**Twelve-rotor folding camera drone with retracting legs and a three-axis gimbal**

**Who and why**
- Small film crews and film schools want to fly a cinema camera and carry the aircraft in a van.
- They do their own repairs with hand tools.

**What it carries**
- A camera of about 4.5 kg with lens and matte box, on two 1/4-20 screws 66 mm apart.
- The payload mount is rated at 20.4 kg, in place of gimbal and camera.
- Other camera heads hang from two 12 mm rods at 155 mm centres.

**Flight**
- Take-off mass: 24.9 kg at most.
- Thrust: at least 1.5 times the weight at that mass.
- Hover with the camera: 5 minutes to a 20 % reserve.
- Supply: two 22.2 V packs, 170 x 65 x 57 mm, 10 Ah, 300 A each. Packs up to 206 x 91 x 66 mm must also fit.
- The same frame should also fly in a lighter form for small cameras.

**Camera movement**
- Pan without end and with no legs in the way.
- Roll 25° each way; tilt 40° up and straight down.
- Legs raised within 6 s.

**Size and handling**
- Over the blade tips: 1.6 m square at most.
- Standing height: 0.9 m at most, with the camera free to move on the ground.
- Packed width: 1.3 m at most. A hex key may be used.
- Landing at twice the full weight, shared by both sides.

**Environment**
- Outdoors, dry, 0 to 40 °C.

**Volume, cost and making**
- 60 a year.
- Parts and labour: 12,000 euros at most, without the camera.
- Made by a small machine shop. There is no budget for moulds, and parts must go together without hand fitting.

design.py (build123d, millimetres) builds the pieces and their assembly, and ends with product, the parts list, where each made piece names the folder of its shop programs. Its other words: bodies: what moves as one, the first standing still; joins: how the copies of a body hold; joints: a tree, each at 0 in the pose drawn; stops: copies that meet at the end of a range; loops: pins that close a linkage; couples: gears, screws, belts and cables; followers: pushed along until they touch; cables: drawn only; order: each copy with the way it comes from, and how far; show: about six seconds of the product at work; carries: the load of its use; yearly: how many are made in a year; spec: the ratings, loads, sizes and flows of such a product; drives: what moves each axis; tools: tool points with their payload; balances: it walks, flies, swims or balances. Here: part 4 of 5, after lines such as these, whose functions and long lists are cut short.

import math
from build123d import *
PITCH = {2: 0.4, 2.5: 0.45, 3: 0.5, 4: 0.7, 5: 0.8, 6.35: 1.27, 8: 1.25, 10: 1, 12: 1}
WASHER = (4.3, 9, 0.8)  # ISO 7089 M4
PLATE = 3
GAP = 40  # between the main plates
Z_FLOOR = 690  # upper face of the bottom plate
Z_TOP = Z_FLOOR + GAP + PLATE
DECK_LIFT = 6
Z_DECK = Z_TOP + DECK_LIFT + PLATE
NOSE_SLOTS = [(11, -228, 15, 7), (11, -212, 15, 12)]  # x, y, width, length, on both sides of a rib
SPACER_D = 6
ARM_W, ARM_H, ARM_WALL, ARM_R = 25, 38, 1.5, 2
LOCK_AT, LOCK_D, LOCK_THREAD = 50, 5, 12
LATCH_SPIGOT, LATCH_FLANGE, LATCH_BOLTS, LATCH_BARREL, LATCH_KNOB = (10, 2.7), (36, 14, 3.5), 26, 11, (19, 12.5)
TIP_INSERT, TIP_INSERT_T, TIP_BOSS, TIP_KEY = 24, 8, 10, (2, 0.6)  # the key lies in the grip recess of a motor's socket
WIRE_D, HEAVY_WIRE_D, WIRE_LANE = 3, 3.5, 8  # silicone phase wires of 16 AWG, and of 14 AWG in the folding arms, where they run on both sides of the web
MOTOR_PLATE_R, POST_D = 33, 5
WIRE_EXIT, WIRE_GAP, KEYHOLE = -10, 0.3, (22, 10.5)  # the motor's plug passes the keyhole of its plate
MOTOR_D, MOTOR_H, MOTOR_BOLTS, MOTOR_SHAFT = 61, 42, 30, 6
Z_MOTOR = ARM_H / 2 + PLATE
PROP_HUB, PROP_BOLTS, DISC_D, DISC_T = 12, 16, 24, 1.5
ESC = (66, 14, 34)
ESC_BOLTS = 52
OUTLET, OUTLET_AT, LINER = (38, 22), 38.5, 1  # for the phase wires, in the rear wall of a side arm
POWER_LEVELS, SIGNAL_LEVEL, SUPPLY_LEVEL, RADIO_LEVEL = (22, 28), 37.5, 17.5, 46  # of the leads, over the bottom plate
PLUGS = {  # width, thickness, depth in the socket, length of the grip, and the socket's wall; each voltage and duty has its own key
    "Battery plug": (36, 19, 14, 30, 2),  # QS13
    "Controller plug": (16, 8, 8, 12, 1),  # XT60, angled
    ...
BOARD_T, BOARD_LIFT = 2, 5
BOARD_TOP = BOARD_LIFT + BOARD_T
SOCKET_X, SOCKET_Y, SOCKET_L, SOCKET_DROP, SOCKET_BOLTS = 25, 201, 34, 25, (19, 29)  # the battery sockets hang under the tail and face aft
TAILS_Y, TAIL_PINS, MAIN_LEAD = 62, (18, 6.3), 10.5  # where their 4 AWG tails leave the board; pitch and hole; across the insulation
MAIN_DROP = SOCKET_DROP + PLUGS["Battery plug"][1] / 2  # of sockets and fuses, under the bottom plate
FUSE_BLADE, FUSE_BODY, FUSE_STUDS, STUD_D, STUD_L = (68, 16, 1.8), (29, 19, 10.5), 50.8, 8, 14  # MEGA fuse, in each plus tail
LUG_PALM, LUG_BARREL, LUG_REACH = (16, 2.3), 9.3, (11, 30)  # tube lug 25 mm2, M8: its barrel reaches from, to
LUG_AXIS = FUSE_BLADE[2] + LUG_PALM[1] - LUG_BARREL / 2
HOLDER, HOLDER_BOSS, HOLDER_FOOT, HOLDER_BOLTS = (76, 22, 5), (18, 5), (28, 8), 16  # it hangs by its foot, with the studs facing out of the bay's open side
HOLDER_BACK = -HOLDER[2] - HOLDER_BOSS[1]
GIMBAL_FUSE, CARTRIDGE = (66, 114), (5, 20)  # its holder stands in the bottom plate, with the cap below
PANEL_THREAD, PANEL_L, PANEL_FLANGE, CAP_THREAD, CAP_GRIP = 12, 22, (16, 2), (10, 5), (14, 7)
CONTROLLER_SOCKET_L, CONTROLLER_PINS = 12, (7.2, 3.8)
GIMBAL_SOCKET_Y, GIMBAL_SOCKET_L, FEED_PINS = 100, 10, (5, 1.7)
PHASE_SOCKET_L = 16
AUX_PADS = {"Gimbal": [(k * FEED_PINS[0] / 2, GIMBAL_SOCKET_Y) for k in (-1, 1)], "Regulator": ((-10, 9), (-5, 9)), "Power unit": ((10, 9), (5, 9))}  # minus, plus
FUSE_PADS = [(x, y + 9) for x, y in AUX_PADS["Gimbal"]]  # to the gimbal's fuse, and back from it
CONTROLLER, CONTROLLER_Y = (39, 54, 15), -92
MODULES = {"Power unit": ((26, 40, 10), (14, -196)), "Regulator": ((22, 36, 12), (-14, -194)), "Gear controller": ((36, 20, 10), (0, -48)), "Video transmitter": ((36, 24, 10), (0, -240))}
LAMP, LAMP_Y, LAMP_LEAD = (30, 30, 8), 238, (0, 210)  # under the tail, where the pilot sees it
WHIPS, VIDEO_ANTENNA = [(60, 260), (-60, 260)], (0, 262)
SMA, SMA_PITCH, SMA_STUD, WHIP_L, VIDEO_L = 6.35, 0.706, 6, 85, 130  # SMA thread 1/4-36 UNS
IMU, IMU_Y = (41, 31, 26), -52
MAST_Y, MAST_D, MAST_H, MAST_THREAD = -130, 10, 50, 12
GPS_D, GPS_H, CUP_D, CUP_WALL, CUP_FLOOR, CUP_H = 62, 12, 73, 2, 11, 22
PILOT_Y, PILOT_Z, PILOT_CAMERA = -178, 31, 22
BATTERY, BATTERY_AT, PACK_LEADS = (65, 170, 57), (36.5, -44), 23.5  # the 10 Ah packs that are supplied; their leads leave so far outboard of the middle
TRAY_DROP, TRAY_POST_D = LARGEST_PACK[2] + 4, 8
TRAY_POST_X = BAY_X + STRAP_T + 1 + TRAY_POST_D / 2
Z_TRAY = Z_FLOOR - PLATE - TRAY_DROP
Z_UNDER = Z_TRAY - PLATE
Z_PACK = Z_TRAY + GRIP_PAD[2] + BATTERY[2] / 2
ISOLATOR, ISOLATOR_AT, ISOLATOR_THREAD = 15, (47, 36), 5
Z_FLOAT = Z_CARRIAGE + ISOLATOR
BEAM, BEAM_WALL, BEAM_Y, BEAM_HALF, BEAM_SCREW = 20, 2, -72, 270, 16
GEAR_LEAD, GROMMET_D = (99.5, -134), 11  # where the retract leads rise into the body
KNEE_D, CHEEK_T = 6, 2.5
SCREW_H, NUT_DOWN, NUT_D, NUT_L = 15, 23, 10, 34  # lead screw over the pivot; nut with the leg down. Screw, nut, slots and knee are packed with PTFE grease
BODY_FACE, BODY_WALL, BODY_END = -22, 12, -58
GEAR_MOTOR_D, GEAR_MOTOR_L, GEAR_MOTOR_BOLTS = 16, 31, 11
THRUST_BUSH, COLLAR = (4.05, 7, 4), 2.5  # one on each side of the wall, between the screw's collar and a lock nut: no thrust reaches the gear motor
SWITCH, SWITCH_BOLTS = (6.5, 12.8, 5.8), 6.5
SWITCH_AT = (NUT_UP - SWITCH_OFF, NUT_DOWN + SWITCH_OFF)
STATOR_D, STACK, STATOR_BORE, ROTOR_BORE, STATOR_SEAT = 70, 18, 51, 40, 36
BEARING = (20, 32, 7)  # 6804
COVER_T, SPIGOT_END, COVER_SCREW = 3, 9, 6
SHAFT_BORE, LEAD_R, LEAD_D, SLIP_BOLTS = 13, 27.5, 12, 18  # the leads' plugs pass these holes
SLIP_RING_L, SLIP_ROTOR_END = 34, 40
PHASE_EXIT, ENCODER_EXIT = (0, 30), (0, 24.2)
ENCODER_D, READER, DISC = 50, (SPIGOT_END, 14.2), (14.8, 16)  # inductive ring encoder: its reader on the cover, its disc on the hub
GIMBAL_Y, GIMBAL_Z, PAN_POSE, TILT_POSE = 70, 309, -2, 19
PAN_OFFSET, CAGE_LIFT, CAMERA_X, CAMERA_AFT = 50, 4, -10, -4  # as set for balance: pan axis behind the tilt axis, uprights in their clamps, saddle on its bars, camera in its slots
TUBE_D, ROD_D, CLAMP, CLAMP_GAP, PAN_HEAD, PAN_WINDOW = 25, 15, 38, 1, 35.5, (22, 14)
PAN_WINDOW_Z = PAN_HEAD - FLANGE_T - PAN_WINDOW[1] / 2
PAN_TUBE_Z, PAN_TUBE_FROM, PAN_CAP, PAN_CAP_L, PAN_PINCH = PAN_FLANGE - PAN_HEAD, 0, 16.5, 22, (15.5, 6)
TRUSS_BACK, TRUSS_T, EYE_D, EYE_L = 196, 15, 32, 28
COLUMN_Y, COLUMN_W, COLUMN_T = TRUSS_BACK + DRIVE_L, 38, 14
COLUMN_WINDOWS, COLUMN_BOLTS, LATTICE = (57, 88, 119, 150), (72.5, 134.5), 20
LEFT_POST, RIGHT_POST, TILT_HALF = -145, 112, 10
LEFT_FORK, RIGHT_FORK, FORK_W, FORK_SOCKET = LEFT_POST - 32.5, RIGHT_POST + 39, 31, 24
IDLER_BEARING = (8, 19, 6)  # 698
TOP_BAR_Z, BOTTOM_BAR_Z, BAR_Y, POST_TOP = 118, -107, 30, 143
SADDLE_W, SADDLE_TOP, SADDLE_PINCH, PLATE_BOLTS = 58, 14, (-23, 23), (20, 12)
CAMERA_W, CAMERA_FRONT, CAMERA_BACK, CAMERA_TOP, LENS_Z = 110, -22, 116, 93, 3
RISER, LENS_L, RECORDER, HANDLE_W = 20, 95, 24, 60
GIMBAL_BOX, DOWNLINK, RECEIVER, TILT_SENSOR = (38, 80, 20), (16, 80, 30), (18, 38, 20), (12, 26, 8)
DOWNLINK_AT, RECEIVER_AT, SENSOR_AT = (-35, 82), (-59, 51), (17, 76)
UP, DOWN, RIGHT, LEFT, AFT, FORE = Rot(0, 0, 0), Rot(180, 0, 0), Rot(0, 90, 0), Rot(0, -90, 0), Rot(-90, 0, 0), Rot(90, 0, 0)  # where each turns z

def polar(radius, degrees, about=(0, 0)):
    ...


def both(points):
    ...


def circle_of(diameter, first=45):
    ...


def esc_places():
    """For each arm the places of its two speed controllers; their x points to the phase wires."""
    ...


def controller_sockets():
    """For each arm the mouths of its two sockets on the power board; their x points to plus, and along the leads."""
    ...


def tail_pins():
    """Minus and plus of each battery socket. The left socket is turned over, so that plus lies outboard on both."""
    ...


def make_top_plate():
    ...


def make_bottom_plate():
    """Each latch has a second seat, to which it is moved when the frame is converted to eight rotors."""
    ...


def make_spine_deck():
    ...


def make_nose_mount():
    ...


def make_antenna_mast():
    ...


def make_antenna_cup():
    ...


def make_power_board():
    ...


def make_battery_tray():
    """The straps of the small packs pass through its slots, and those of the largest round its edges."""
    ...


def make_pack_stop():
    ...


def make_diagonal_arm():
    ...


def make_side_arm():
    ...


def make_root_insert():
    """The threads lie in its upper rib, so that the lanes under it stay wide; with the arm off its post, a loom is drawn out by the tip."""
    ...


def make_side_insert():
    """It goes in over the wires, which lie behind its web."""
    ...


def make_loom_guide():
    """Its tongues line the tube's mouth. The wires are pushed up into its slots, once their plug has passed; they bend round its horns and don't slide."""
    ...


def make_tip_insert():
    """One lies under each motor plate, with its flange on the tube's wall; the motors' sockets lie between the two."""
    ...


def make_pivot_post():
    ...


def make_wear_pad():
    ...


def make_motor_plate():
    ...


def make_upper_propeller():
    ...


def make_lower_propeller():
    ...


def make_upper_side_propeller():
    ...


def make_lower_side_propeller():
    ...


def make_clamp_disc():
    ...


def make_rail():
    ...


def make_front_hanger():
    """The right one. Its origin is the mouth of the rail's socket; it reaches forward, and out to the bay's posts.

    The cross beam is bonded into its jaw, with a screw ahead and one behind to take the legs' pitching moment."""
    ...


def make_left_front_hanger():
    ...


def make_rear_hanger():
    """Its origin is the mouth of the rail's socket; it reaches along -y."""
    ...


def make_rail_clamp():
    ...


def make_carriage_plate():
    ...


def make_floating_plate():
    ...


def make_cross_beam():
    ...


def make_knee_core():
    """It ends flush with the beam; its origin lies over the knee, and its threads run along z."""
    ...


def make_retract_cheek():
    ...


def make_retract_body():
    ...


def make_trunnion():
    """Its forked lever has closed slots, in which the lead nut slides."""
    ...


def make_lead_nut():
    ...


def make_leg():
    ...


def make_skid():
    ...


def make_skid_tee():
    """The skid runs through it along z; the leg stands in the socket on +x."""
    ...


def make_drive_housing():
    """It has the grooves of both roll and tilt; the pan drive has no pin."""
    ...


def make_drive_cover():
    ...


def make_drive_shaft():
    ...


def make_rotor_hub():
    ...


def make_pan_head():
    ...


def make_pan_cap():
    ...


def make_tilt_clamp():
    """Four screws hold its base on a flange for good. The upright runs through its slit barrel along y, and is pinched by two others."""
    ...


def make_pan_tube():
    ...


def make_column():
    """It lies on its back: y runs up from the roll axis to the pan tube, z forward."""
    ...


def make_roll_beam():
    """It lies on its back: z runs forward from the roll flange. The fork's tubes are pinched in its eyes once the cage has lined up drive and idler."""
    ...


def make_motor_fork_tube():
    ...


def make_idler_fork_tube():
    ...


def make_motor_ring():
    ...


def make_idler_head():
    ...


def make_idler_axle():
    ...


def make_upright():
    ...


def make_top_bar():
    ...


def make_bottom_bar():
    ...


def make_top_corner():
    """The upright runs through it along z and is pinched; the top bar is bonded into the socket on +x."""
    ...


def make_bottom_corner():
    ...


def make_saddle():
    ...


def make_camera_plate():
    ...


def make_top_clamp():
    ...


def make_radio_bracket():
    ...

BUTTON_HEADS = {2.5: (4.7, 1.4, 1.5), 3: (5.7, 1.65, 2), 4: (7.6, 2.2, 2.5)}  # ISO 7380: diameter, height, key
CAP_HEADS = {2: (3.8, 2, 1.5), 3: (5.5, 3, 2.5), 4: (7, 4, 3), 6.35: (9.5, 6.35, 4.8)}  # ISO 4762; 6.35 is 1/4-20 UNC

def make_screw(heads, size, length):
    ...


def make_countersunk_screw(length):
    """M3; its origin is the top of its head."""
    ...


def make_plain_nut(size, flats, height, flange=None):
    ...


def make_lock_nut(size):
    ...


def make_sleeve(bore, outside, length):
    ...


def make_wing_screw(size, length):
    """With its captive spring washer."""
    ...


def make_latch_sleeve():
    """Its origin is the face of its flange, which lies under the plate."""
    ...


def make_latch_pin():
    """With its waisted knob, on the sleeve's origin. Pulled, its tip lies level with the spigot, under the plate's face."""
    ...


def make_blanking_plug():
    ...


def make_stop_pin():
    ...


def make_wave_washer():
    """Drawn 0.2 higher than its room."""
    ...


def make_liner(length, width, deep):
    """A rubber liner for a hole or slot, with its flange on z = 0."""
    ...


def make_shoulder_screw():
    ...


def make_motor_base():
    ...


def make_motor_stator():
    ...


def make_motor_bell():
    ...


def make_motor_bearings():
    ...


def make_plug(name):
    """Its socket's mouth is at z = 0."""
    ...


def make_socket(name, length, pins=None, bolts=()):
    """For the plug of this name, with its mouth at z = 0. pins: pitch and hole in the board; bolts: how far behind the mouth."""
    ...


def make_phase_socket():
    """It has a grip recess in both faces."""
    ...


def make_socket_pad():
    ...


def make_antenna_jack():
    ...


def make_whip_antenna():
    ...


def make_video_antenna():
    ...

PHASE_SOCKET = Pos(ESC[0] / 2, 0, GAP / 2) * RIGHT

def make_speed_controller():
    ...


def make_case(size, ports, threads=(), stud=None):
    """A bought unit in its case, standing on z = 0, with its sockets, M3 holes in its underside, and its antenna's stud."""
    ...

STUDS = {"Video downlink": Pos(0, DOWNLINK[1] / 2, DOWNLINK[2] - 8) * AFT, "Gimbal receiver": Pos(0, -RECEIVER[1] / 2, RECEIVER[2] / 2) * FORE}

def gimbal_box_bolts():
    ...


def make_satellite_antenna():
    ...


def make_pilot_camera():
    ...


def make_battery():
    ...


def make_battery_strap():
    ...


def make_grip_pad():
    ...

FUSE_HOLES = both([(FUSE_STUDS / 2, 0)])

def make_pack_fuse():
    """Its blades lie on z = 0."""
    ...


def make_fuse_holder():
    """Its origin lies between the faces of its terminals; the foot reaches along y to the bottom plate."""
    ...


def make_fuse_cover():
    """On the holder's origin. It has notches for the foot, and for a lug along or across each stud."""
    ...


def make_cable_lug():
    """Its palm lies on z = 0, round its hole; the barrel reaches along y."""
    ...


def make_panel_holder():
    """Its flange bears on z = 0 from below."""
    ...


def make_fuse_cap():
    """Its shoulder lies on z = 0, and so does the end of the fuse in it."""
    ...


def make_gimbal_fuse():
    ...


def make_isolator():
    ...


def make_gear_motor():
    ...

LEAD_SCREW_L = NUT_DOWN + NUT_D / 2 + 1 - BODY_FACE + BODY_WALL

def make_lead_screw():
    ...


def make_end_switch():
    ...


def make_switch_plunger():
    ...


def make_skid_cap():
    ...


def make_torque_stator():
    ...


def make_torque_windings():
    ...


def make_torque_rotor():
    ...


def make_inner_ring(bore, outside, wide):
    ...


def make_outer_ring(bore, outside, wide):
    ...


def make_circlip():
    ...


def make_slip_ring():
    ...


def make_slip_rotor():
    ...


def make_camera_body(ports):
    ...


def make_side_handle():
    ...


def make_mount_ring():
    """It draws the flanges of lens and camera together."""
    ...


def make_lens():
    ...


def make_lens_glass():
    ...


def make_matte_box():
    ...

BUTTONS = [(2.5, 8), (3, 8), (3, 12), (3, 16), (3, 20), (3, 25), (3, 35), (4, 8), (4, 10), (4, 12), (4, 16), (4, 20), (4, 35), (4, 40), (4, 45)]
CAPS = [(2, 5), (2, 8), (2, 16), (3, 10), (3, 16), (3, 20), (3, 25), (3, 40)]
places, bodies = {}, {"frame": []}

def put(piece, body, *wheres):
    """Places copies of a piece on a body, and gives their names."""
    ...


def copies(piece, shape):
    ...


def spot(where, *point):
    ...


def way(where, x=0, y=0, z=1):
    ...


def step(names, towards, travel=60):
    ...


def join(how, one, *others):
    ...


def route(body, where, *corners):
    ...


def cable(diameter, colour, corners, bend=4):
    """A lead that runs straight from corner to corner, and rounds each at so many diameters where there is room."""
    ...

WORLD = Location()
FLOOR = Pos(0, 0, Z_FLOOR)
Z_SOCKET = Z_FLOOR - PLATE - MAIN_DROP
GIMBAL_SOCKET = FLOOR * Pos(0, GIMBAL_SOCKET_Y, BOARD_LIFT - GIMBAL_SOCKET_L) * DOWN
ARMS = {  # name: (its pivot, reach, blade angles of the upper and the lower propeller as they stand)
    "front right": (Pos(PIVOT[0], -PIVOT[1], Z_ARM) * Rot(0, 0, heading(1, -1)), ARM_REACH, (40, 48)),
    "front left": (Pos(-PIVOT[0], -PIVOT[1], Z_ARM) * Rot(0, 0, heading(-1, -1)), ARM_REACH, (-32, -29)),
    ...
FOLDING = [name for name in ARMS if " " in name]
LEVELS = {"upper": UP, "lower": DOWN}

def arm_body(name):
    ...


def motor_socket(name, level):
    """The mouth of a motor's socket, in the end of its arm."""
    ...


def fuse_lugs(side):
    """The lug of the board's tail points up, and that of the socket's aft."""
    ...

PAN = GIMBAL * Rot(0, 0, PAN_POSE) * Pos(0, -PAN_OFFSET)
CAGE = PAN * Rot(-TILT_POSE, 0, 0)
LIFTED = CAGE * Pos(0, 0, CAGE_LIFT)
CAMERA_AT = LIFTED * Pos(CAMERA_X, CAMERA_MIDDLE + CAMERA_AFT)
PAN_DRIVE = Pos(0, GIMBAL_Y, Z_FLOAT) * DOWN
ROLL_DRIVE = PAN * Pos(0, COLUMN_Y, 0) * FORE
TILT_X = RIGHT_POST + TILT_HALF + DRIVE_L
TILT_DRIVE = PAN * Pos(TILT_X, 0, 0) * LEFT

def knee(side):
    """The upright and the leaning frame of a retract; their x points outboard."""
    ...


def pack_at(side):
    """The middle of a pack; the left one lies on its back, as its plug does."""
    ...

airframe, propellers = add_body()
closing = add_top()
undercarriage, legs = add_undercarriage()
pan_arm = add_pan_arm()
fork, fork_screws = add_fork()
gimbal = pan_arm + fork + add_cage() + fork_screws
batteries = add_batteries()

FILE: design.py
# ---------------------------------------------------------------- wiring
# 22.2 V; 210 A in a hover at 24.9 kg, 576 A for seconds with all motors at full throttle: two 6S packs in parallel, 288 A each at the most, each with a 4 AWG pair,
#   a keyed 300 A anti-spark plug, and a 300 A fuse between its socket and the power board. One pack alone carries the hover. The plugs, at the open tail, are the hard disconnect; the radio disarms the motors.
#   To a 20 % reserve the 10 Ah 30C packs that are supplied hover the drawn camera for 5.6 minutes at 170 A, and two of 22 Ah for about 10 at 205 A and 24.6 kg.
#   The packs have no cut-off, which would stop the rotors: the power unit has the drone land before they are empty.
#   Twelve speed controllers, 80 A each, set to limit at 60 A: a 12 AWG pair with a 60 A plug from the board, a pulse lead from the flight controller, and a plugged loom through the arm to the motor's 60 A plug.
#     A motor bears 43 A for good, and takes up to 30 A in a trimmed hover at 24.9 kg. At full throttle only the four large upper propellers load theirs near the limit.
#     The looms are silicone wire for 200 C: 14 AWG in the folding arms (58 A at the most), 16 AWG in the side arms (39 A).
#   Gimbal: three drives at their peak take 61 W each and the electronics 12 W: 8.8 A, and 10 A from empty packs. A slow 12.5 A fuse, changed from below,
#     and a plugged 16 AWG pair through the slip ring (seven ways a pole, 14 A) to the gimbal controller, which feeds the downlink, the receiver and the camera's sensor.
#     Each drive has a lead of three phases (4 A) and one of four ways from its absolute encoder. Pan: back through the slip ring (two ways a phase; all 24 ways are used).
#     Roll: through the column. Tilt, sensor and video: through the roll shaft; the last two reach the cage in a loose turn about the tilt axis.
# 7.4 V, 3 A: power unit, 5 A fuse; flight controller with two receiver antennas, and by its CAN leads inertial unit, satellite antenna, status lamp, power unit and gear controller.
# 12 V, 5 A: regulator, 5 A fuse; video transmitter with its antenna, pilot camera, and gear controller with two gear motors and four end switches.
# The camera runs on the cell in its side handle. Leads are tied down every 100 mm; the ties are left out
POLES = ("black", "red")
LOOM_BEND = 3.1  # diameters
sockets, inner_plugs, outer_plugs = {}, [], []


def plug(piece, body, unit, where):
    """A plug in the socket of this copy; gives its back."""
    name = put(piece, body, where)
    join("press", unit, name[0])  # the small plugs also latch
    (inner_plugs if body == "frame" and where.position.Z < Z_TOP else outer_plugs).append(step(name, way(where), PLUGS[piece][2] + 1))
    return where * Pos(0, 0, PLUGS[piece][3])


def plug_into(unit, piece, body, where):
    """The same at a bought unit, which gets the socket for it."""
    sockets.setdefault(unit, []).append((piece, places[unit][0].inverse() * where))
    return plug(piece, body, f"{unit}-1", where)


def harness(diameter, colour, corners, units=(None, None), piece="Signal plug"):
    """A cable; an end at one of these units has a keyed plug, and any other is soldered or moulded in."""
    for unit, last, next_to in zip(units, (0, -1), (1, -2)):
        if unit:
            (body, end), (_, beyond) = corners[last], corners[next_to]
            home, out = places[unit][0], (beyond - end).normalized()
            across = way(home, 1, 0, 0) if abs(out.dot(Vector(way(home, 1, 0, 0)))) < 0.5 else way(home)
            corners[last] = body, plug_into(unit, piece, body, Plane(end, across, out).location).position
    cable(diameter, colour, corners)


def lead(diameter, colour, body, where, *corners, **ends):
    harness(diameter, colour, route(body, where, *corners), **ends)


def wire_phases(name):
    """Each motor's own short wires, and its loom. In a side arm both looms lie behind the insert's web.

    In a folding arm they lie still on both sides of it; a bow between guide and controller gives 43, of which the fold takes 33 at the most."""
    root, reach, _ = ARMS[name]
    body, controllers, wire = arm_body(name), [where.position for where in places["Speed controller"]], HEAVY_WIRE_D if name in FOLDING else WIRE_D
    pitch, turn = wire + WIRE_GAP, 2 * LOOM_BEND * wire
    for hand, level, esc in zip((1, -1), LEVELS, esc_places()[name]):
        inlet = (root.inverse() * plug("Phase plug", "frame", f"Speed controller-{controllers.index(esc.position) + 1}", esc * PHASE_SOCKET)).position
        mouth = (root.inverse() * motor_socket(name, level)).position
        lane = math.copysign(WIRE_LANE, inlet.Y) * (1 if body == "frame" else hand)
        for k in (-1, 0, 1):
            own, y, z = k * (WIRE_D + WIRE_GAP), k * math.copysign(pitch, lane), hand * k * pitch
            lead(WIRE_D, "black", body, root, (reach + WIRE_EXIT, own, hand * Z_MOTOR), (reach + WIRE_EXIT, own, mouth.Z), (mouth.X + PLUGS["Phase plug"][3], own, mouth.Z))
            corners = route(body, root, (mouth.X - PHASE_SOCKET_L, y, mouth.Z), (mouth.X - TIP_INSERT, y, mouth.Z))
            if body == "frame":
                z += hand * 1.5 * pitch
                cable(wire, "black", corners + route(body, root, (mouth.X - 3 * TIP_INSERT, lane, z), (inlet.X, lane, z), (inlet.X, inlet.Y, z)))
            else:
                riser, crest = inlet.X + 1.5 * turn, inlet.Y + math.copysign(turn, inlet.Y)
                corners += route(body, root, (mouth.X - 3 * TIP_INSERT, lane, z), (riser, lane, z))
                corners += route("frame", root, (riser, crest, z), (riser - turn, crest, z), (riser - turn, inlet.Y, z), (inlet.X, inlet.Y, z))
                cable(wire, "black", corners, LOOM_BEND)


def wire_controllers(name):
    """Supply pair and pulse lead of an arm's two speed controllers."""
    side, tail = math.copysign(1, ARMS[name][0].position.X), -ESC[0] / 2
    mouths = [where.position for where in places["Controller socket"]]
    for outer, (esc, socket) in enumerate(zip(esc_places()[name], controller_sockets()[name])):
        plug("Controller plug", "frame", f"Controller socket-{mouths.index(socket.position) + 1}", socket)
        (x, y, _), (u, v, _) = spot(esc, tail, 0, 0), spot(socket, PLUGS["Controller plug"][0] / 2, 0, 0)
        back = lambda distance, z: (*spot(esc, tail - distance, 0, 0)[:2], z)
        for colour, z in zip(POLES, POWER_LEVELS):
            lane = side * (4.5 + 6 * outer)
            between = {"front": [back(2 * abs(x - lane), z), (lane, -5, z), (u, 12, z)], "rear": [back(2 * abs(x - u), z)]}.get(name.split()[0], [(x, v, z)])
            lead(4.5, colour, "frame", FLOOR, (x, y, z), *between, (u, v, z))
        corners = [(*spot(esc, tail + 14, 0, 0)[:2], ESC[2]), back(-2, SIGNAL_LEVEL)]
        if name.startswith("front"):
            port = (side * 14, CONTROLLER_Y - 21.5 + 4.5 * outer)
        else:
            k = outer + 2 * (name not in FOLDING)
            lane, port = side * (4.5 + 2.5 * k), (side * 14, CONTROLLER_Y + 8 + 4.5 * k)
            corners += [back(16 + 6 * outer, SIGNAL_LEVEL), (lane, 90 - 8 * k, SIGNAL_LEVEL), (lane, -40, SIGNAL_LEVEL)]
        lead(2, "white", "frame", FLOOR, *corners, (*port, SIGNAL_LEVEL), (*port, CONTROLLER[2]), units=(None, "Flight controller"))

def wire_supply():
    """The packs' leads run out at the tail, and turn up there into their plugs, well inside the propellers."""
    back, low = SOCKET_Y + PLUGS["Battery plug"][3], Z_SOCKET - 6.4 * MAIN_LEAD
    turn = back + 3.2 * MAIN_LEAD
    for side, pins in zip((1, -1), tail_pins()):
        (minus, _), (plus, _) = pins
        lead(MAIN_LEAD, "black", "frame", WORLD, (minus, SOCKET_Y - SOCKET_L, Z_SOCKET), (minus, TAILS_Y, Z_SOCKET), (minus, TAILS_Y, Z_FLOOR + BOARD_LIFT))
        for lug, end in zip(fuse_lugs(side), ((TAILS_Y, Z_FLOOR + BOARD_LIFT), (SOCKET_Y - SOCKET_L, Z_SOCKET))):
            lead(MAIN_LEAD, "red", "frame", WORLD, spot(lug, 0, LUG_REACH[1], LUG_AXIS - FUSE_BLADE[2]), (plus, *end))
        for k, (colour, (x, _)) in enumerate(zip(POLES, pins)):
            u, v, z = spot(pack_at(side), PACK_LEADS, BATTERY[1] / 2, (k - 0.5) * TAIL_PINS[0])
            ease = (z - Z_PACK) / 2
            lead(MAIN_LEAD, colour, "frame", WORLD, (u, v, z), (u, back - 88 + ease, z), (x, back - 18 + ease, low), (x, turn, low), (x, turn, Z_SOCKET), (x, back, Z_SOCKET))
    for (x, y), level in zip(FUSE_PADS, (17, 14)):
        lead(2, "red", "frame", FLOOR, (x, y, BOARD_TOP), (x, y, level), (x + 14, y + 9, level), (GIMBAL_FUSE[0] - 20, y + 9, level), (GIMBAL_FUSE[0] - PANEL_THREAD / 2, GIMBAL_FUSE[1], level))
    for name in ("Regulator", "Power unit"):
        (_, long, high), (x, y) = MODULES[name]
        feed = plug_into(name, "Feed plug", "frame", FLOOR * Pos(math.copysign(9, x), y + long / 2, high / 2) * AFT * Rot(0, 0, 180 * (x > 0)))
        for colour, k, (u, v) in zip(POLES, (-1, 1), AUX_PADS[name]):
            end = [spot(feed, k * FEED_PINS[0] / 2, 0, out) for out in (10, 0)]
            cable(2, colour, route("frame", FLOOR, (u, v, BOARD_TOP), (u, v, SUPPLY_LEVEL), (u, CONTROLLER_Y - 40, SUPPLY_LEVEL)) + route("frame", WORLD, *end))
    for colour, (x, y) in zip(POLES, AUX_PADS["Gimbal"]):
        lane, tail, low = math.copysign(1.2, x), GIMBAL_SOCKET.position.Z - PLUGS["Feed plug"][3], Z_TRAY + 14
        loop = route("frame", WORLD, (x, y, tail), (x, y, tail - 10), (lane, y + 45, tail - 10), (lane, y + 45, low))
        cable(2, colour, loop + route("slide", WORLD, (lane, GIMBAL_Y + 2, low), (lane, GIMBAL_Y + 2, Z_FLOAT + 2)))


def wire_avionics():
    def hop(one, other, level, *between, diameter=2.5, piece="Signal plug"):
        units, (start, end) = zip(one, other)
        lead(diameter, "black", "frame", FLOOR, start, *[(x, y, level) for x, y in (start[:2], *between, end[:2])], end, units=units, piece=piece)

    def on(name, x=0, y=0):
        (_, _, high), (u, v) = MODULES[name]
        return name, (u + x, v + y, high)

    def port(x, y):
        return "Flight controller", (x, CONTROLLER_Y + y, CONTROLLER[2])

    deck = Z_DECK - Z_FLOOR
    hop(on("Power unit", 0, 6), port(0, -22), SIGNAL_LEVEL - 4, (0, -150))
    hop(on("Power unit", 0, -2), port(0, -15), SIGNAL_LEVEL, (0, -160), piece="Supply plug")
    hop(on("Regulator", 0, -12), on("Video transmitter", -12), 24, piece="Supply plug")
    hop(on("Regulator"), on("Gear controller"), SIGNAL_LEVEL, (-22, -120), (-22, -70), piece="Supply plug")
    hop(port(0, 22), on("Gear controller", 0, -6), 24, diameter=2)
    lamp, rise = (0, LAMP_Y - LAMP[1] / 2, -PLATE - LAMP[2] / 2), port(0, 14)[1]
    lead(2.5, "black", "frame", FLOOR, lamp, (*LAMP_LEAD, lamp[2]), (*LAMP_LEAD, SIGNAL_LEVEL), (*rise[:2], SIGNAL_LEVEL), rise, units=("Status lamp", "Flight controller"))
    antenna = (0, MAST_Y + GPS_D / 2, deck + MAST_H + CUP_FLOOR + 3)
    lead(3, "black", "frame", FLOOR, antenna, (0, antenna[1] + 18, antenna[2]), (0, antenna[1], deck + 15), (0, antenna[1], CONTROLLER[2]), units=(None, "Flight controller"))
    lead(3, "black", "frame", FLOOR, (0, IMU_Y - IMU[1] / 2, deck + 8), (0, CONTROLLER_Y - 1, deck + 8), port(0, -1)[1], units=("Inertial unit", "Flight controller"))
    eye, slot = (PILOT_Y + 4, deck + PILOT_Z - PILOT_CAMERA / 2), NOSE_SLOTS[1][1]
    for x, piece, (unit, end) in ((6, "Signal plug", on("Video transmitter", 2)), (-6, "Supply plug", on("Regulator", 2, 6))):
        lead(2.5, "black", "frame", FLOOR, (x, *eye), (x, eye[0], deck + 9), (x, slot, deck + 9), (x, slot, 28), (*end[:2], 28), end, units=(None, unit), piece=piece)
    radios = [port(math.copysign(15.5, x), 3) for x, _ in WHIPS] + [on("Video transmitter", 11)]
    for (unit, (x, y, z)), jack in zip(radios, [*WHIPS, VIDEO_ANTENNA]):  # coaxial leads, aft under the deck
        rise = [(x, y, RADIO_LEVEL)] if jack in WHIPS else [(x, y, 30), (x, -215, 30), (x, -195, RADIO_LEVEL)]
        lead(1.8, "black", "frame", FLOOR, (x, y, z), *rise, (x, 195, RADIO_LEVEL), (x, 220, 24), (*jack, 24), (*jack, 7), units=(unit, None), piece="Antenna plug")


def wire_retract(side):
    """The leads of motor and switches run close under the beam, and rise ahead of it beside the bay."""
    _, lean = knee(side)
    (wide, _, high), (_, y) = MODULES["Gear controller"]
    aft, rear, under = BEAM / 2 + CHEEK_T + SWITCH[2] / 2, BODY_FACE - BODY_WALL - GEAR_MOTOR_L, Z_UNDER - BEAM - 3
    bend = spot(lean, rear - 11, 0, SCREW_H)
    starts = [(2.5, "Supply plug", [spot(lean, rear, 0, SCREW_H), bend, (*bend[:2], under)])]
    for k, x in enumerate(SWITCH_AT):
        tag, above = (spot(lean, x, side * aft, SCREW_H + SWITCH[1] / 2 + up) for up in (0, 10))
        starts.append((1.6, "Signal plug", [tag, (*above[:2], under + 2 * k), (bend[0] + side * (30 + 3 * k), BEAM_Y + aft, under + 2 * k), (bend[0] + side * (8 + 6 * k), BEAM_Y - aft, under)]))
    for (diameter, piece, corners), k in zip(starts, (0, -1, 1)):
        rise, level, row = (side * (GEAR_LEAD[0] + 1.5 * k), GEAR_LEAD[1] + 2.2 * k), Z_FLOOR + high + 1, y + 4.6 * k
        past = (side * (TRAY_POST_X + 14 + 2.5 * k), BEAM_Y - BEAM - 2 * k)  # outside the tray and the largest packs
        inside = [(*past, under), (*past, Z_TRAY + 20), (*rise, Z_FLOOR - 22), (*rise, level), (side * 50, row, level), (side * (wide / 2 + 12), row, Z_FLOOR + high / 2), (side * wide / 2, row, Z_FLOOR + high / 2)]
        lead(diameter, "black", "frame", WORLD, *corners, *inside, units=(None, "Gear controller"), piece=piece)


def wire_gimbal():
    back, box = COLUMN_Y + COLUMN_T, "Gimbal controller"
    box_y, middle = back + PLATE + GIMBAL_BOX[2] / 2, sum(COLUMN_BOLTS) / 2
    top, bottom, edge = middle + GIMBAL_BOX[1] / 2, middle - GIMBAL_BOX[1] / 2, -GIMBAL_BOX[0] / 2
    drive_leads = [(2.5, "Drive plug", (*PHASE_EXIT, STATOR_SEAT - STACK - 5)), (2, "Signal plug", (*ENCODER_EXIT, READER[0]))]
    dropping = lambda x, y: route("pan", PAN, (x, y, bottom), (x, y, bottom - 12))
    inside_fork = RIGHT_FORK - 18  # the cage's leads lie along the fork's tube, clear of the bars' ends

    def through_roll(x, z):
        """From behind the column through the roll shaft, to the front of the beam."""
        front = TRUSS_BACK - TRUSS_T - 11 + x
        return route("pan", PAN, (x, box_y + 5, z)) + route("roll", PAN, (x, front, z), (inside_fork - 5 * (x + 2), front, z))

    def round_tilt(x, z):
        """Behind the upright, where it never swings, and in a loose turn to the cage."""
        return route("roll", PAN, (inside_fork, 50, 21 + z), (x, 50, 21 + z), (x, 40, 55)) + route("tilt", CAGE, (x, -45, 45), (x, -45, -35))

    for k, (diameter, piece, (x, y, z)) in enumerate(drive_leads):
        side, high = 1 - 2 * k, -20 + 5 * k
        lead(diameter, "black", "slide", PAN_DRIVE, (x, y, z), (x, y, high), (x, 2 + 2.5 * k, high), (x, 2 + 2.5 * k, -2))
        harness(diameter, "black", dropping(-5 * side, box_y - 5) + route("pan", PAN, (x, box_y - 5, y)) + route("pan", ROLL_DRIVE, (x, y, z)), (box, None), piece)
        over_tube = route("roll", PAN, (RIGHT_FORK - 10, 155, 19 + 2 * side), (RIGHT_FORK + 12, 80, 18 + 2 * side), (TILT_X + 10 + 4 * k, 52, 5 + 2 * side))
        harness(diameter, "black", dropping(11 - 10 * k, box_y + 5) + through_roll(2, 2 * side) + over_tube + route("roll", TILT_DRIVE, (x, y, -10 - 4 * k), (x, y, z)), (box, None), piece)
    # from the slip ring, out by the pan head's window, down the tube's flank and past the column below its eye, where the raised legs never reach
    for diameter, piece, k, rise in ((2, "Signal plug", -1, 30), (4, "Feed plug", 0, 24), (2.5, "Drive plug", 1, 14)):
        x, window, beside = 3.4 * k, PAN_TUBE_Z + PAN_WINDOW_Z - 2, COLUMN_W / 2 + 8
        flank_x, flank_z = polar(TUBE_D / 2 + 4.5, 25 - 13 * k, (0, PAN_TUBE_Z))
        along_tube = [(x, PAN_OFFSET, Z_FLOAT - GIMBAL_Z - SLIP_ROTOR_END), (x, PAN_OFFSET, window), (x, PAN_OFFSET + 50, window), (flank_x, PAN_OFFSET + 110, flank_z)]
        round_column = [(beside, COLUMN_Y - 18, top + rise), (beside, box_y, top + rise), (11 * k, box_y, top + rise), (11 * k, box_y, top)]
        lead(diameter, "black", "pan", PAN, *along_tube, *round_column, units=(None, box), piece=piece)
    for unit, piece, (x, z), (_, high, _), reach in (("Video downlink", "Feed plug", DOWNLINK_AT, DOWNLINK, 15), ("Gimbal receiver", "Signal plug", RECEIVER_AT, RECEIVER, 11)):
        y, z = back - 9, z + high / 2
        lead(2.2, "black", "pan", PAN, (x, y, z), (x, y, z + reach), (x, box_y, z + reach), (edge, box_y, z + reach), units=(unit, box), piece=piece)

    lane, sensor = RIGHT_POST - TILT_HALF - 9, (CAMERA_X + SENSOR_AT[0] + TILT_SENSOR[0] / 2, SENSOR_AT[1], BOTTOM_BAR_Z + SADDLE_TOP - TILT_SENSOR[2] / 2)
    harness(2, "black", dropping(-9, box_y + 5) + through_roll(-2, 2) + round_tilt(lane, 2) + route("tilt", LIFTED, (lane, *sensor[1:]), sensor), (box, "Tilt sensor"))
    x, y, z = DOWNLINK_AT[0], back - DOWNLINK[2] / 2, DOWNLINK_AT[1] - DOWNLINK[1] / 2
    video = route("pan", PAN, (x, y, z), (x, y, z - 19), (x, box_y + 5, z - 19)) + through_roll(-2, -2) + round_tilt(lane - 5, -2)
    harness(3, "black", video + route("tilt", CAMERA_AT, (lane - 5 - CAMERA_X, 30, -40), (CAMERA_W / 2 + RECORDER, 30, -40)), ("Video downlink", "Camera body"), "Video plug")


for name in ARMS:
    wire_phases(name)
    wire_controllers(name)
wire_supply()
wire_avionics()
wire_retract(1)
wire_retract(-1)
wire_gimbal()
order = airframe + inner_plugs + closing + undercarriage + legs + gimbal + outer_plugs + batteries + propellers

if __name__ == "__main__":
    assembly = Compound(children=[
        *copies("Bottom plate", make_bottom_plate()),  # Bottom plate
        *copies("Tray post", make_sleeve(4, TRAY_POST_D, TRAY_DROP)),  # Tray post
        *copies("Body spacer", make_sleeve(3, SPACER_D, GAP)),  # Body spacer
        *copies("Speed controller", make_speed_controller()),  # Speed controller
        *copies("Grommet", make_liner(GROMMET_D, GROMMET_D, PLATE)),  # Grommet
        *copies("Board spacer", make_sleeve(3.2, 6, BOARD_LIFT)),  # Board spacer
        *copies("Power board", make_power_board()),  # Power board
        *copies("Controller socket", make_socket("Controller plug", CONTROLLER_SOCKET_L, CONTROLLER_PINS)),  # Controller socket
        *copies("Socket post", make_sleeve(3, SPACER_D, SOCKET_DROP)),  # Socket post
        *copies("Battery socket", make_socket("Battery plug", SOCKET_L, bolts=SOCKET_BOLTS)),  # Battery socket
        *copies("Gimbal socket", make_socket("Feed plug", GIMBAL_SOCKET_L, FEED_PINS)),  # Gimbal socket
        *copies("Flight controller", make_case(CONTROLLER, sockets["Flight controller"])),  # Flight controller
        *copies("Power unit", make_case(MODULES["Power unit"][0], sockets["Power unit"])),  # Power unit
        *copies("Regulator", make_case(MODULES["Regulator"][0], sockets["Regulator"])),  # Regulator
        *copies("Gear controller", make_case(MODULES["Gear controller"][0], sockets["Gear controller"])),  # Gear controller
        *copies("Video transmitter", make_case(MODULES["Video transmitter"][0], sockets["Video transmitter"])),  # Video transmitter
        *copies("Status lamp", make_case(LAMP, sockets["Status lamp"])),  # Status lamp
        *copies("Antenna jack", make_antenna_jack()),  # Antenna jack
        *copies("Whip antenna", make_whip_antenna()),  # Whip antenna
        *copies("Video antenna", make_video_antenna()),  # Video antenna
        *copies("Diagonal arm", make_diagonal_arm()),  # Diagonal arm
        *copies("Root insert", make_root_insert()),  # Root insert
        *copies("Side insert", make_side_insert()),  # Side insert
        *copies("Tip insert", make_tip_insert()),  # Tip insert
        *copies("Phase socket", make_phase_socket()),  # Phase socket
        *copies("Socket pad", make_socket_pad()),  # Socket pad
        *copies("Loom guide", make_loom_guide()),  # Loom guide
        *copies("Latch sleeve", make_latch_sleeve()),  # Latch sleeve
        *copies("Latch pin", make_latch_pin()),  # Latch pin
        *copies("Wear pad", make_wear_pad()),  # Wear pad
        *copies("Motor plate", make_motor_plate()),  # Motor plate
        *copies("Motor base", make_motor_base()),  # Motor base
        *copies("Motor stator", make_motor_stator()),  # Motor stator
        *copies("Motor bearings", make_motor_bearings()),  # Motor bearings
        *copies("Motor bell", make_motor_bell()),  # Motor bell
        *copies("Upper propeller", make_upper_propeller()),  # Upper propeller
        *copies("Clamp disc", make_clamp_disc()),  # Clamp disc
        *copies("Lower propeller", make_lower_propeller()),  # Lower propeller
        *copies("Motor post", make_sleeve(3, POST_D, ARM_H)),  # Motor post
        *copies("Side arm", make_side_arm()),  # Side arm
        *copies("Upper side propeller", make_upper_side_propeller()),  # Upper side propeller
        *copies("Lower side propeller", make_lower_side_propeller()),  # Lower side propeller
        *copies("Arm liner", make_liner(*OUTLET, ARM_WALL)),  # Arm liner
        *copies("Pivot post", make_pivot_post()),  # Pivot post
        *copies("Top plate", make_top_plate()),  # Top plate
        *copies("Lock screw", make_wing_screw(LOCK_D, 16)),  # Lock screw
        *copies("Blanking plug", make_blanking_plug()),  # Blanking plug
        *copies("Spine deck", make_spine_deck()),  # Spine deck
        *copies("Nose mount", make_nose_mount()),  # Nose mount
        *copies("Antenna mast", make_antenna_mast()),  # Antenna mast
        *copies("Antenna cup", make_antenna_cup()),  # Antenna cup
        *copies("Satellite antenna", make_satellite_antenna()),  # Satellite antenna
        *copies("Inertial unit", make_case(IMU, sockets["Inertial unit"])),  # Inertial unit
        *copies("Pilot camera", make_pilot_camera()),  # Pilot camera
        *copies("Deck spacer", make_sleeve(3.2, 6, DECK_LIFT)),  # Deck spacer
        *copies("Cross beam", make_cross_beam()),  # Cross beam
        *copies("Knee core", make_knee_core()),  # Knee core
        *copies("Gear motor", make_gear_motor()),  # Gear motor
        *copies("Lead screw", make_lead_screw()),  # Lead screw
        *copies("Lead nut", make_lead_nut()),  # Lead nut
        *copies("Trunnion", make_trunnion()),  # Trunnion
        *copies("Retract cheek", make_retract_cheek()),  # Retract cheek
        *copies("Retract body", make_retract_body()),  # Retract body
        *copies("Thrust bush", make_sleeve(*THRUST_BUSH)),  # Thrust bush
        *copies("Knee bolt", make_shoulder_screw()),  # Knee bolt
        *copies("End switch", make_end_switch()),  # End switch
        *copies("Switch plunger", make_switch_plunger()),  # Switch plunger
        *copies("Leg", make_leg()),  # Leg
        *copies("Skid tee", make_skid_tee()),  # Skid tee
        *copies("Skid", make_skid()),  # Skid
        *copies("Skid cap", make_skid_cap()),  # Skid cap
        *copies("Battery tray", make_battery_tray()),  # Battery tray
        *copies("Pack stop", make_pack_stop()),  # Pack stop
        *copies("Grip pad", make_grip_pad()),  # Grip pad
        *copies("Drive housing", make_drive_housing()),  # Drive housing
        *copies("Drive cover", make_drive_cover()),  # Drive cover
        *copies("Drive shaft", make_drive_shaft()),  # Drive shaft
        *copies("Rotor hub", make_rotor_hub()),  # Rotor hub
        *copies("Torque stator", make_torque_stator()),  # Torque stator
        *copies("Torque windings", make_torque_windings()),  # Torque windings
        *copies("Encoder reader", make_sleeve(39.1, ENCODER_D + 0.8, READER[1] - READER[0])),  # Encoder reader
        *copies("Encoder disc", make_sleeve(23.55, ENCODER_D, DISC[1] - DISC[0])),  # Encoder disc
        *copies("Stop pin", make_stop_pin()),  # Stop pin
        *copies("Torque rotor", make_torque_rotor()),  # Torque rotor
        *copies("Drive bearing outer", make_outer_ring(*BEARING)),  # Drive bearing outer
        *copies("Drive bearing inner", make_inner_ring(*BEARING)),  # Drive bearing inner
        *copies("Circlip", make_circlip()),  # Circlip
        *copies("Wave washer", make_wave_washer()),  # Wave washer
        *copies("Lead bush", make_sleeve(9.5, LEAD_D - 0.05, SPIGOT_END)),  # Lead bush
        *copies("Slip ring", make_slip_ring()),  # Slip ring
        *copies("Slip ring rotor", make_slip_rotor()),  # Slip ring rotor
        *copies("Floating plate", make_floating_plate()),  # Floating plate
        *copies("Rail clamp", make_rail_clamp()),  # Rail clamp
        *copies("Carriage plate", make_carriage_plate()),  # Carriage plate
        *copies("Isolator", make_isolator()),  # Isolator
        *copies("Washer M4", make_sleeve(*WASHER)),  # Washer M4
        *copies("Rail", make_rail()),  # Rail
        *copies("Front hanger", make_front_hanger()),  # Front hanger
        *copies("Left front hanger", make_left_front_hanger()),  # Left front hanger
        *copies("Rear hanger", make_rear_hanger()),  # Rear hanger
        *copies("Slide screw", make_wing_screw(4, 25)),  # Slide screw
        *copies("Column", make_column()),  # Column
        *copies("Pan tube", make_pan_tube()),  # Pan tube
        *copies("Pan head", make_pan_head()),  # Pan head
        *copies("Pan cap", make_pan_cap()),  # Pan cap
        *copies("Radio bracket", make_radio_bracket()),  # Radio bracket
        *copies("Gimbal controller", make_case(GIMBAL_BOX, sockets["Gimbal controller"], gimbal_box_bolts())),  # Gimbal controller
        *copies("Video downlink", make_case(DOWNLINK, sockets["Video downlink"], stud=STUDS["Video downlink"])),  # Video downlink
        *copies("Gimbal receiver", make_case(RECEIVER, sockets["Gimbal receiver"], stud=STUDS["Gimbal receiver"])),  # Gimbal receiver
        *copies("Centre bush", make_sleeve(11.4, 12.55, COVER_T)),  # Centre bush
        *copies("Pan bush", make_sleeve(12, SHAFT_BORE - 0.05, 3.5)),  # Pan bush
        *copies("Pan grommet", make_liner(*PAN_WINDOW, 10)),  # Pan grommet
        *copies("Roll beam", make_roll_beam()),  # Roll beam
        *copies("Motor fork tube", make_motor_fork_tube()),  # Motor fork tube
        *copies("Idler fork tube", make_idler_fork_tube()),  # Idler fork tube
        *copies("Motor ring", make_motor_ring()),  # Motor ring
        *copies("Idler head", make_idler_head()),  # Idler head
        *copies("Idler axle", make_idler_axle()),  # Idler axle
        *copies("Idler bearing outer", make_outer_ring(*IDLER_BEARING)),  # Idler bearing outer
        *copies("Idler bearing inner", make_inner_ring(*IDLER_BEARING)),  # Idler bearing inner
        *copies("Saddle", make_saddle()),  # Saddle
        *copies("Bottom corner", make_bottom_corner()),  # Bottom corner
        *copies("Bottom bar", make_bottom_bar()),  # Bottom bar
        *copies("Upright", make_upright()),  # Upright
        *copies("Camera plate", make_camera_plate()),  # Camera plate
        *copies("Tilt sensor", make_case(TILT_SENSOR, sockets["Tilt sensor"])),  # Tilt sensor
        *copies("Tilt clamp", make_tilt_clamp()),  # Tilt clamp
        *copies("Camera body", make_camera_body(sockets["Camera body"])),  # Camera body
        *copies("Side handle", make_side_handle()),  # Side handle
        *copies("Mount ring", make_mount_ring()),  # Mount ring
        *copies("Lens", make_lens()),  # Lens
        *copies("Lens glass", make_lens_glass()),  # Lens glass
        *copies("Matte box", make_matte_box()),  # Matte box
        *copies("Camera screw", make_screw(CAP_HEADS, 6.35, 12.7)),  # Camera screw
        *copies("Top bar", make_top_bar()),  # Top bar
        *copies("Top corner", make_top_corner()),  # Top corner
        *copies("Top clamp", make_top_clamp()),  # Top clamp
        *copies("Battery", make_battery()),  # Battery
        *copies("Fuse holder", make_fuse_holder()),  # Fuse holder
        *copies("Pack fuse", make_pack_fuse()),  # Pack fuse
        *copies("Cable lug", make_cable_lug()),  # Cable lug
        *copies("Flange nut M8", make_plain_nut(STUD_D, 13, 8, flange=17.9)),  # Flange nut M8
        *copies("Fuse cover", make_fuse_cover()),  # Fuse cover
        *copies("Panel fuse holder", make_panel_holder()),  # Panel fuse holder
        *copies("Panel nut", make_plain_nut(PANEL_THREAD, 15, 3)),  # Panel nut
        *copies("Gimbal fuse", make_gimbal_fuse()),  # Gimbal fuse
        *copies("Fuse cap", make_fuse_cap()),  # Fuse cap
        *copies("Battery strap", make_battery_strap()),  # Battery strap
        *copies("Battery plug", make_plug("Battery plug")),  # Battery plug
        *copies("Controller plug", make_plug("Controller plug")),  # Controller plug
        *copies("Phase plug", make_plug("Phase plug")),  # Phase plug
        *copies("Feed plug", make_plug("Feed plug")),  # Feed plug
        *copies("Drive plug", make_plug("Drive plug")),  # Drive plug
        *copies("Supply plug", make_plug("Supply plug")),  # Supply plug
        *copies("Signal plug", make_plug("Signal plug")),  # Signal plug
        *copies("Video plug", make_plug("Video plug")),  # Video plug
        *copies("Antenna plug", make_plug("Antenna plug")),  # Antenna plug
        *copies("Button screw M2.5x8", make_screw(BUTTON_HEADS, 2.5, 8)),  # Button screw M2.5x8
        *copies("Button screw M3x8", make_screw(BUTTON_HEADS, 3, 8)),  # Button screw M3x8
        *copies("Button screw M3x12", make_screw(BUTTON_HEADS, 3, 12)),  # Button screw M3x12
        *copies("Button screw M3x16", make_screw(BUTTON_HEADS, 3, 16)),  # Button screw M3x16
        *copies("Button screw M3x20", make_screw(BUTTON_HEADS, 3, 20)),  # Button screw M3x20
        *copies("Button screw M3x25", make_screw(BUTTON_HEADS, 3, 25)),  # Button screw M3x25
        *copies("Button screw M3x35", make_screw(BUTTON_HEADS, 3, 35)),  # Button screw M3x35
        *copies("Button screw M4x8", make_screw(BUTTON_HEADS, 4, 8)),  # Button screw M4x8
        *copies("Button screw M4x10", make_screw(BUTTON_HEADS, 4, 10)),  # Button screw M4x10

        *copies("Button screw M4x12", make_screw(BUTTON_HEADS, 4, 12)),  # Button screw M4x12
        *copies("Button screw M4x16", make_screw(BUTTON_HEADS, 4, 16)),  # Button screw M4x16
        *copies("Button screw M4x20", make_screw(BUTTON_HEADS, 4, 20)),  # Button screw M4x20
        *copies("Button screw M4x35", make_screw(BUTTON_HEADS, 4, 35)),  # Button screw M4x35
        *copies("Button screw M4x40", make_screw(BUTTON_HEADS, 4, 40)),  # Button screw M4x40
        *copies("Button screw M4x45", make_screw(BUTTON_HEADS, 4, 45)),  # Button screw M4x45
        *copies("Cap screw M2x5", make_screw(CAP_HEADS, 2, 5)),  # Cap screw M2x5
        *copies("Cap screw M2x8", make_screw(CAP_HEADS, 2, 8)),  # Cap screw M2x8
        *copies("Cap screw M2x16", make_screw(CAP_HEADS, 2, 16)),  # Cap screw M2x16
        *copies("Cap screw M3x10", make_screw(CAP_HEADS, 3, 10)),  # Cap screw M3x10
        *copies("Cap screw M3x16", make_screw(CAP_HEADS, 3, 16)),  # Cap screw M3x16
        *copies("Cap screw M3x20", make_screw(CAP_HEADS, 3, 20)),  # Cap screw M3x20
        *copies("Cap screw M3x25", make_screw(CAP_HEADS, 3, 25)),  # Cap screw M3x25
        *copies("Cap screw M3x40", make_screw(CAP_HEADS, 3, 40)),  # Cap screw M3x40
        *copies("Countersunk screw M3x8", make_countersunk_screw(8)),  # Countersunk screw M3x8
        *copies("Lock nut M3", make_lock_nut(3)),  # Lock nut M3
        *copies("Lock nut M4", make_lock_nut(4)),  # Lock nut M4
        *copies("Lock nut M5", make_lock_nut(5)),  # Lock nut M5
    ])

CARBON, ANODISED = "#26231f plastic", "black anodised"


def made(material, finish, *names):
    return {name: {"folder": name.lower().replace(" ", "_"), "material": material, "finish": finish} for name in names}


def bought(name, material, finish, grams, threads=(), **more):
    """threads: (size, from, to) of each tapped hole."""
    holes = [thread(False, *hole) for hole in threads]
    return {"bought": name, "material": material, "finish": finish, "grams": grams, **({"threads": holes} if holes else {}), **more}


def sunk(size, points, start, end):
    return [(size, (x, y, start), (x, y, end)) for x, y in points]


def thread(outside, size, start, end):
    return {"male": outside, "d": size, "pitch": PITCH[size], "from": list(start), "to": list(end)}


def male(size, start, end):
    return [thread(True, size, (0, 0, start), (0, 0, end))]


def sma(outside, where=WORLD):
    """The thread of an antenna's stud or nut."""
    return {"threads": [{"male": outside, "d": SMA, "pitch": SMA_PITCH, "from": spot(where), "to": spot(where, 0, 0, SMA_STUD + (not outside))}]}


def standoff(size, diameter, length, grams):
    return bought(f"aluminium round standoff M{size} x {length}, outside {diameter}, tapped both ends", "aluminium", ANODISED, grams, sunk(size, [(0, 0)], 0, length))


OUTRUNNER = "brushless outrunner motor 61 x 42, stator 5215, 18N22P, magnets N45UH, self-ventilated, 435 KV, 22.2 V, 60 A peak, 43 A lasting, shaft 6"
TORQUE_MOTOR = "frameless gimbal motor 70 x 18, bore 40, 22.2 V winding, 3.8 ohm, 1.25 N m"
GEAR_MOTOR = "gear motor 16 mm, 12 V, 500 rpm, 0.1 N m, with collared M4 lead screw"
MICROSWITCH = "sealed long-stroke microswitch 12.8 x 6.5 x 5.8, 2 A 12 V, travel 2.1"
LATCH = "mini index plunger with tapped flange, knob 19 and rest position, pin 6, stroke 6, spring 5 to 12 N"
SLIP_RING = "capsule slip ring 12.4 mm, 24 ways, 2 A"
CAMERA = "cinema camera with side handle, lens and matte box"
HOLDER_THREADS = [thread(True, STUD_D, (x, y, 0), (x, y, STUD_L)) for x, y in FUSE_HOLES]
HOLDER_THREADS += [thread(False, 4, (x, MAIN_DROP, z), (x, MAIN_DROP - 7, z)) for x, z in both([(HOLDER_BOLTS / 2, HOLDER_BACK + HOLDER_FOOT[1] / 2)])]
PANEL_THREADS = male(PANEL_THREAD, 0, PANEL_L) + [thread(False, CAP_THREAD[0], (0, 0, -PANEL_FLANGE[1]), (0, 0, CAP_THREAD[1] + 1 - PANEL_FLANGE[1]))]

pieces = {
    **made("phenolic laminate", CARBON, "Top plate", "Bottom plate", "Spine deck", "Battery tray", "Motor plate", "Wear pad", "Floating plate", "Radio bracket"),
    **made("phenolic laminate", CARBON, "Diagonal arm", "Side arm", "Rail", "Pan tube", "Motor fork tube", "Idler fork tube", "Upright", "Top bar", "Bottom bar"),
    **made("aluminium 6061-T6", ANODISED, "Root insert", "Side insert", "Tip insert", "Front hanger", "Left front hanger", "Rear hanger", "Rail clamp", "Retract cheek", "Retract body", "Skid tee"),
    **made("aluminium 6061-T6", "aluminium", "Knee core"),
    **made("aluminium 6061-T6", ANODISED, "Cross beam", "Leg", "Skid", "Carriage plate"),
    **made("aluminium 6061-T6", ANODISED, "Drive housing", "Drive cover", "Rotor hub", "Pan head", "Pan cap", "Column", "Roll beam", "Motor ring", "Idler head"),
    **made("aluminium 6061-T6", ANODISED, "Top corner", "Bottom corner", "Saddle", "Camera plate", "Top clamp"),
    **made("aluminium 7075-T6", "aluminium", "Drive shaft"),
    **made("aluminium 7075-T6", ANODISED, "Idler axle", "Trunnion", "Tilt clamp"),
    **made("aluminium 6061-T6", "aluminium", "Antenna mast", "Clamp disc"),
    **made("stainless steel 303", "stainless steel", "Pivot post"),
    **made("phosphor bronze", "bronze", "Lead nut"),
    **made("beech", "maple", "Upper propeller", "Lower propeller", "Upper side propeller", "Lower side propeller"),
    **made("PA12", "black plastic", "Nose mount", "Antenna cup", "Pack stop", "Loom guide"),
    **made("FR4", "black plastic", "Power board"),
    **{f"Button screw M{size}x{length}": {"bought": f"ISO7380 M{size}x{length}", "finish": "blackened steel"} for size, length in BUTTONS},
    **{f"Cap screw M{size}x{length}": {"bought": f"ISO4762 M{size}x{length}", "finish": "blackened steel"} for size, length in CAPS},
    **{f"Lock nut M{size}": {"bought": f"ISO10511 M{size}", "finish": "blackened steel"} for size in (3, 4, 5)},
    "Countersunk screw M3x8": {"bought": "ISO10642 M3x8", "finish": "blackened steel"},
    "Washer M4": {"bought": "ISO7089 M4"},
    "Lock screw": {**bought("wing screw M5 x 16, DIN 316, stainless A2-70, with captive spring washer", "stainless steel", "blackened steel", 7), "threads": male(LOCK_D, 0, -16)},
    "Latch sleeve": bought(LATCH, "steel", "blackened steel", 16, sunk(3, both([(LATCH_BOLTS / 2, 0)]), 0, -LATCH_FLANGE[2])),
    "Latch pin": bought(LATCH, "hardened steel, with a nylon knob", "blackened steel", 6.5),
    "Blanking plug": bought("EPDM rubber blanking plug for a 5.5 mm hole, 70 Shore A", "rubber", "black rubber", 0.15),
    "Socket pad": bought("self-adhesive silicone foam pad 14 x 18 x 4", "foam", "black foam", 0.4),
    "Slide screw": {**bought("wing screw M4 x 25, DIN 316, with captive spring washer", "steel", "blackened steel", 5.3), "threads": male(4, 0, -25)},
    "Knee bolt": {**bought("shoulder screw 6 x 25, M5, ISO 7379, 12.9", "steel", "steel", 9), "threads": male(5, -BEAM - 2 * CHEEK_T, -BEAM - 2 * CHEEK_T - 9.5)},
    "Camera screw": {**bought("socket cap screw 1/4-20 UNC x 1/2 inch", "steel", "stainless steel", 6), "threads": male(6.35, 0, -12.7)},
    "Body spacer": standoff(3, SPACER_D, GAP, 2.4),
    "Motor post": standoff(3, POST_D, ARM_H, 1.4),
    "Socket post": standoff(3, SPACER_D, SOCKET_DROP, 1.5),
    "Tray post": standoff(4, TRAY_POST_D, TRAY_DROP, 7),
    "Board spacer": bought("glass-filled nylon round spacer M3 x 5, plain, outside 6", "nylon", "black plastic", 0.15),
    "Deck spacer": bought("aluminium round spacer M3 x 6, plain, outside 6", "aluminium", ANODISED, 0.33),
    "Motor base": bought(OUTRUNNER, "aluminium 7075", ANODISED, 45, sunk(4, circle_of(MOTOR_BOLTS), 0, 6.5)),
    "Motor stator": bought(OUTRUNNER, "copper on silicon steel", "copper", 135),
    "Motor bearings": bought(OUTRUNNER, "bearing steel", "steel", 8),
    "Motor bell": bought(OUTRUNNER, "aluminium, steel and magnets", "#101010 paint", 112, sunk(3, both([(PROP_BOLTS / 2, 0)]), MOTOR_H, MOTOR_H - 7.5)),
    "Speed controller": bought("brushless speed controller 80 A, 22.2 V (6S), opto, finned case", "aluminium and circuit board", ANODISED, 75, sunk(3, both([(ESC_BOLTS / 2, 0)]), 0, 6.5)),
    "Flight controller": bought("flight controller, 12 outputs, 2 CAN buses, 2.4 GHz receiver with two antenna sockets, 6 to 14 V", "aluminium and circuit board", ANODISED, 55),
    "Inertial unit": bought("damped inertial measurement unit, CAN", "aluminium and circuit board", ANODISED, 60),
    "Satellite antenna": bought("satellite receiver with compass, 62 mm, CAN", "plastic and circuit board", "#f2e8e6 plastic", 45),
    "Power unit": bought("power management unit 22.2 V to 7.4 V 3 A, with voltage monitor", "aluminium and circuit board", ANODISED, 30),
    "Regulator": bought("step-down regulator 22.2 V to 12 V 5 A", "aluminium and circuit board", ANODISED, 22),
    "Gear controller": bought("retract controller 12 V, CAN, two motors, four end switches", "plastic and circuit board", "black plastic", 12),
    "Video transmitter": bought("video transmitter 5.8 GHz 700 mW with telemetry overlay, 12 V", "aluminium and circuit board", ANODISED, 25),
    "Status lamp": bought("status lamp with wireless set-up link, CAN", "plastic and circuit board", "black plastic", 13),
    "Pilot camera": bought("pilot camera 22 mm, 12 V", "aluminium and glass", "aluminium", 18, [(3, (side * (PILOT_CAMERA / 2 + 0.1), 0, 0), (side * (PILOT_CAMERA / 2 - 6.4), 0, 0)) for side in (1, -1)]),
    "Battery": bought("lithium polymer battery pack 6S 22.2 V 10 Ah 30C, with balance lead and thermistor", "lithium polymer", "black plastic", 1330),
    "Battery strap": bought("hook-and-loop battery strap 20 mm", "fabric", "black fabric", 6, flexible=True),
    "Grip pad": bought("self-adhesive silicone anti-slip pad 56 x 20 x 1", "silicone", "black rubber", 1.3),
    "Battery socket": bought("QS13 keyed anti-spark socket, 300 A, screw mount", "nylon and copper", "black plastic", 42),
    "Battery plug": bought("QS13 keyed anti-spark plug, 300 A", "nylon and copper", "black plastic", 44),
    "Pack fuse": bought("MEGA bolt-down fuse 300 A 32 V, 68 long, M8 at 50.8", "copper and nylon", "black plastic", 14),
    "Fuse holder": {**bought("upright MEGA fuse holder 500 A, two M8 studs at 50.8, foot with two M4 inserts", "glass-filled nylon and steel", "black plastic", 42), "threads": HOLDER_THREADS},
    "Fuse cover": bought("snap-on cover for a MEGA fuse holder", "nylon", "black plastic", 10),
    "Cable lug": bought("tinned copper tube lug 25 mm2, M8", "copper", "tin", 10),
    "Flange nut M8": bought("serrated flange nut M8, class 8, zinc plated, DIN 6923", "steel, class 8", "zinc steel", 7.86, sunk(STUD_D, [(0, 0)], 0, 8)),
    "Gimbal fuse": bought("ceramic cartridge fuse 5 x 20, slow, 12.5 A, breaks 1500 A", "ceramic and brass", "nickel", 1),
    "Panel fuse holder": {**bought("panel fuse holder 5 x 20, 16 A, M12 x 1", "nylon and brass", "black plastic", 4), "threads": PANEL_THREADS},
    "Panel nut": bought("nylon panel nut M12 x 1", "nylon", "black plastic", 0.3, sunk(PANEL_THREAD, [(0, 0)], 0, 3)),
    "Fuse cap": {**bought("screw cap M10 x 1 of a panel fuse holder 5 x 20", "nylon and brass", "black plastic", 1.8), "threads": male(CAP_THREAD[0], CAP_THREAD[1], 0)},
    "Controller socket": bought("XT60 socket, 60 A, board mount", "nylon and brass", "black plastic", 3),
    "Controller plug": bought("XT60 angled plug, 60 A", "nylon and brass", "black plastic", 3.5),
    "Gimbal socket": bought("XT30 socket, 15 A, board mount", "nylon and brass", "black plastic", 1),
    "Feed plug": bought("XT30 plug, 15 A", "nylon and brass", "black plastic", 1),
    "Grommet": bought("rubber cable grommet for an 11 mm hole", "rubber", "black rubber", 0.2),
    "Arm liner": bought("oval rubber cable grommet for a 38 x 22 slot", "rubber", "black rubber", 0.5),
    "Phase plug": bought("MR60 keyed three-pole motor plug, 60 A", "nylon and brass", "black plastic", 5),
    "Phase socket": bought("MR60 keyed three-pole motor socket, 60 A", "nylon and brass", "black plastic", 4),
    "Drive plug": bought("keyed, latching crimp plug, 3 ways at 2.5 mm, 5 A", "nylon and brass", "white plastic", 0.4),
    "Supply plug": bought("keyed, latching crimp plug, 2 ways at 2.5 mm, 5 A", "nylon and brass", "white plastic", 0.3),
    "Signal plug": bought("keyed, latching crimp plug, 4 ways at 1.25 mm, 1 A", "nylon and brass", "white plastic", 0.2),
    "Video plug": bought("DIN 1.0/2.3 push-pull coaxial plug, 75 ohm", "brass", "nickel", 2),
    "Antenna plug": bought("MMCX coaxial plug, 50 ohm", "brass", "brass", 0.4),
    "Antenna jack": bought("SMA bulkhead jack, 50 ohm", "brass", "brass", 3) | sma(True, Pos(0, 0, -PLATE) * DOWN),
    "Whip antenna": bought("whip antenna 2.4 GHz, 2 dBi, SMA", "brass in plastic", "black plastic", 7) | sma(False),
    "Video antenna": bought("circularly polarised antenna 5.8 GHz, SMA", "brass in plastic", "black plastic", 8) | sma(False),
    "Isolator": bought("rubber buffer mount 15 x 15 M4, two tapped holes", "rubber on steel", "black rubber", 7, sunk(4, [(0, 0)], 0, ISOLATOR_THREAD) + sunk(4, [(0, 0)], ISOLATOR, ISOLATOR - ISOLATOR_THREAD)),
    "Gear motor": bought(GEAR_MOTOR, "steel", "steel", 32, sunk(2, both([(GEAR_MOTOR_BOLTS / 2, 0)]), 0, -5)),
    "Lead screw": {**bought(GEAR_MOTOR, "steel", "steel", 5), "threads": male(4, LEAD_SCREW_L, BODY_WALL)},
    "Thrust bush": bought("sintered bronze bush 4 x 7 x 4", "sintered bronze", "bronze", 0.7),
    "End switch": bought(MICROSWITCH, "plastic", "black plastic", 0.55),
    "Switch plunger": bought(MICROSWITCH, "plastic", "red plastic", 0.01),
    "Lead bush": bought("split nylon cable bush 9.5 x 12 x 9", "nylon", "black plastic", 0.4),
    "Centre bush": bought("split nylon cable bush 11.4 x 12.6 x 3", "nylon", "black plastic", 0.1),
    "Pan bush": bought("nylon cable bush 12 x 13 x 3.5", "nylon", "black plastic", 0.1),
    "Pan grommet": bought("oval rubber cable grommet for a 22 x 14 slot", "rubber", "black rubber", 0.7),
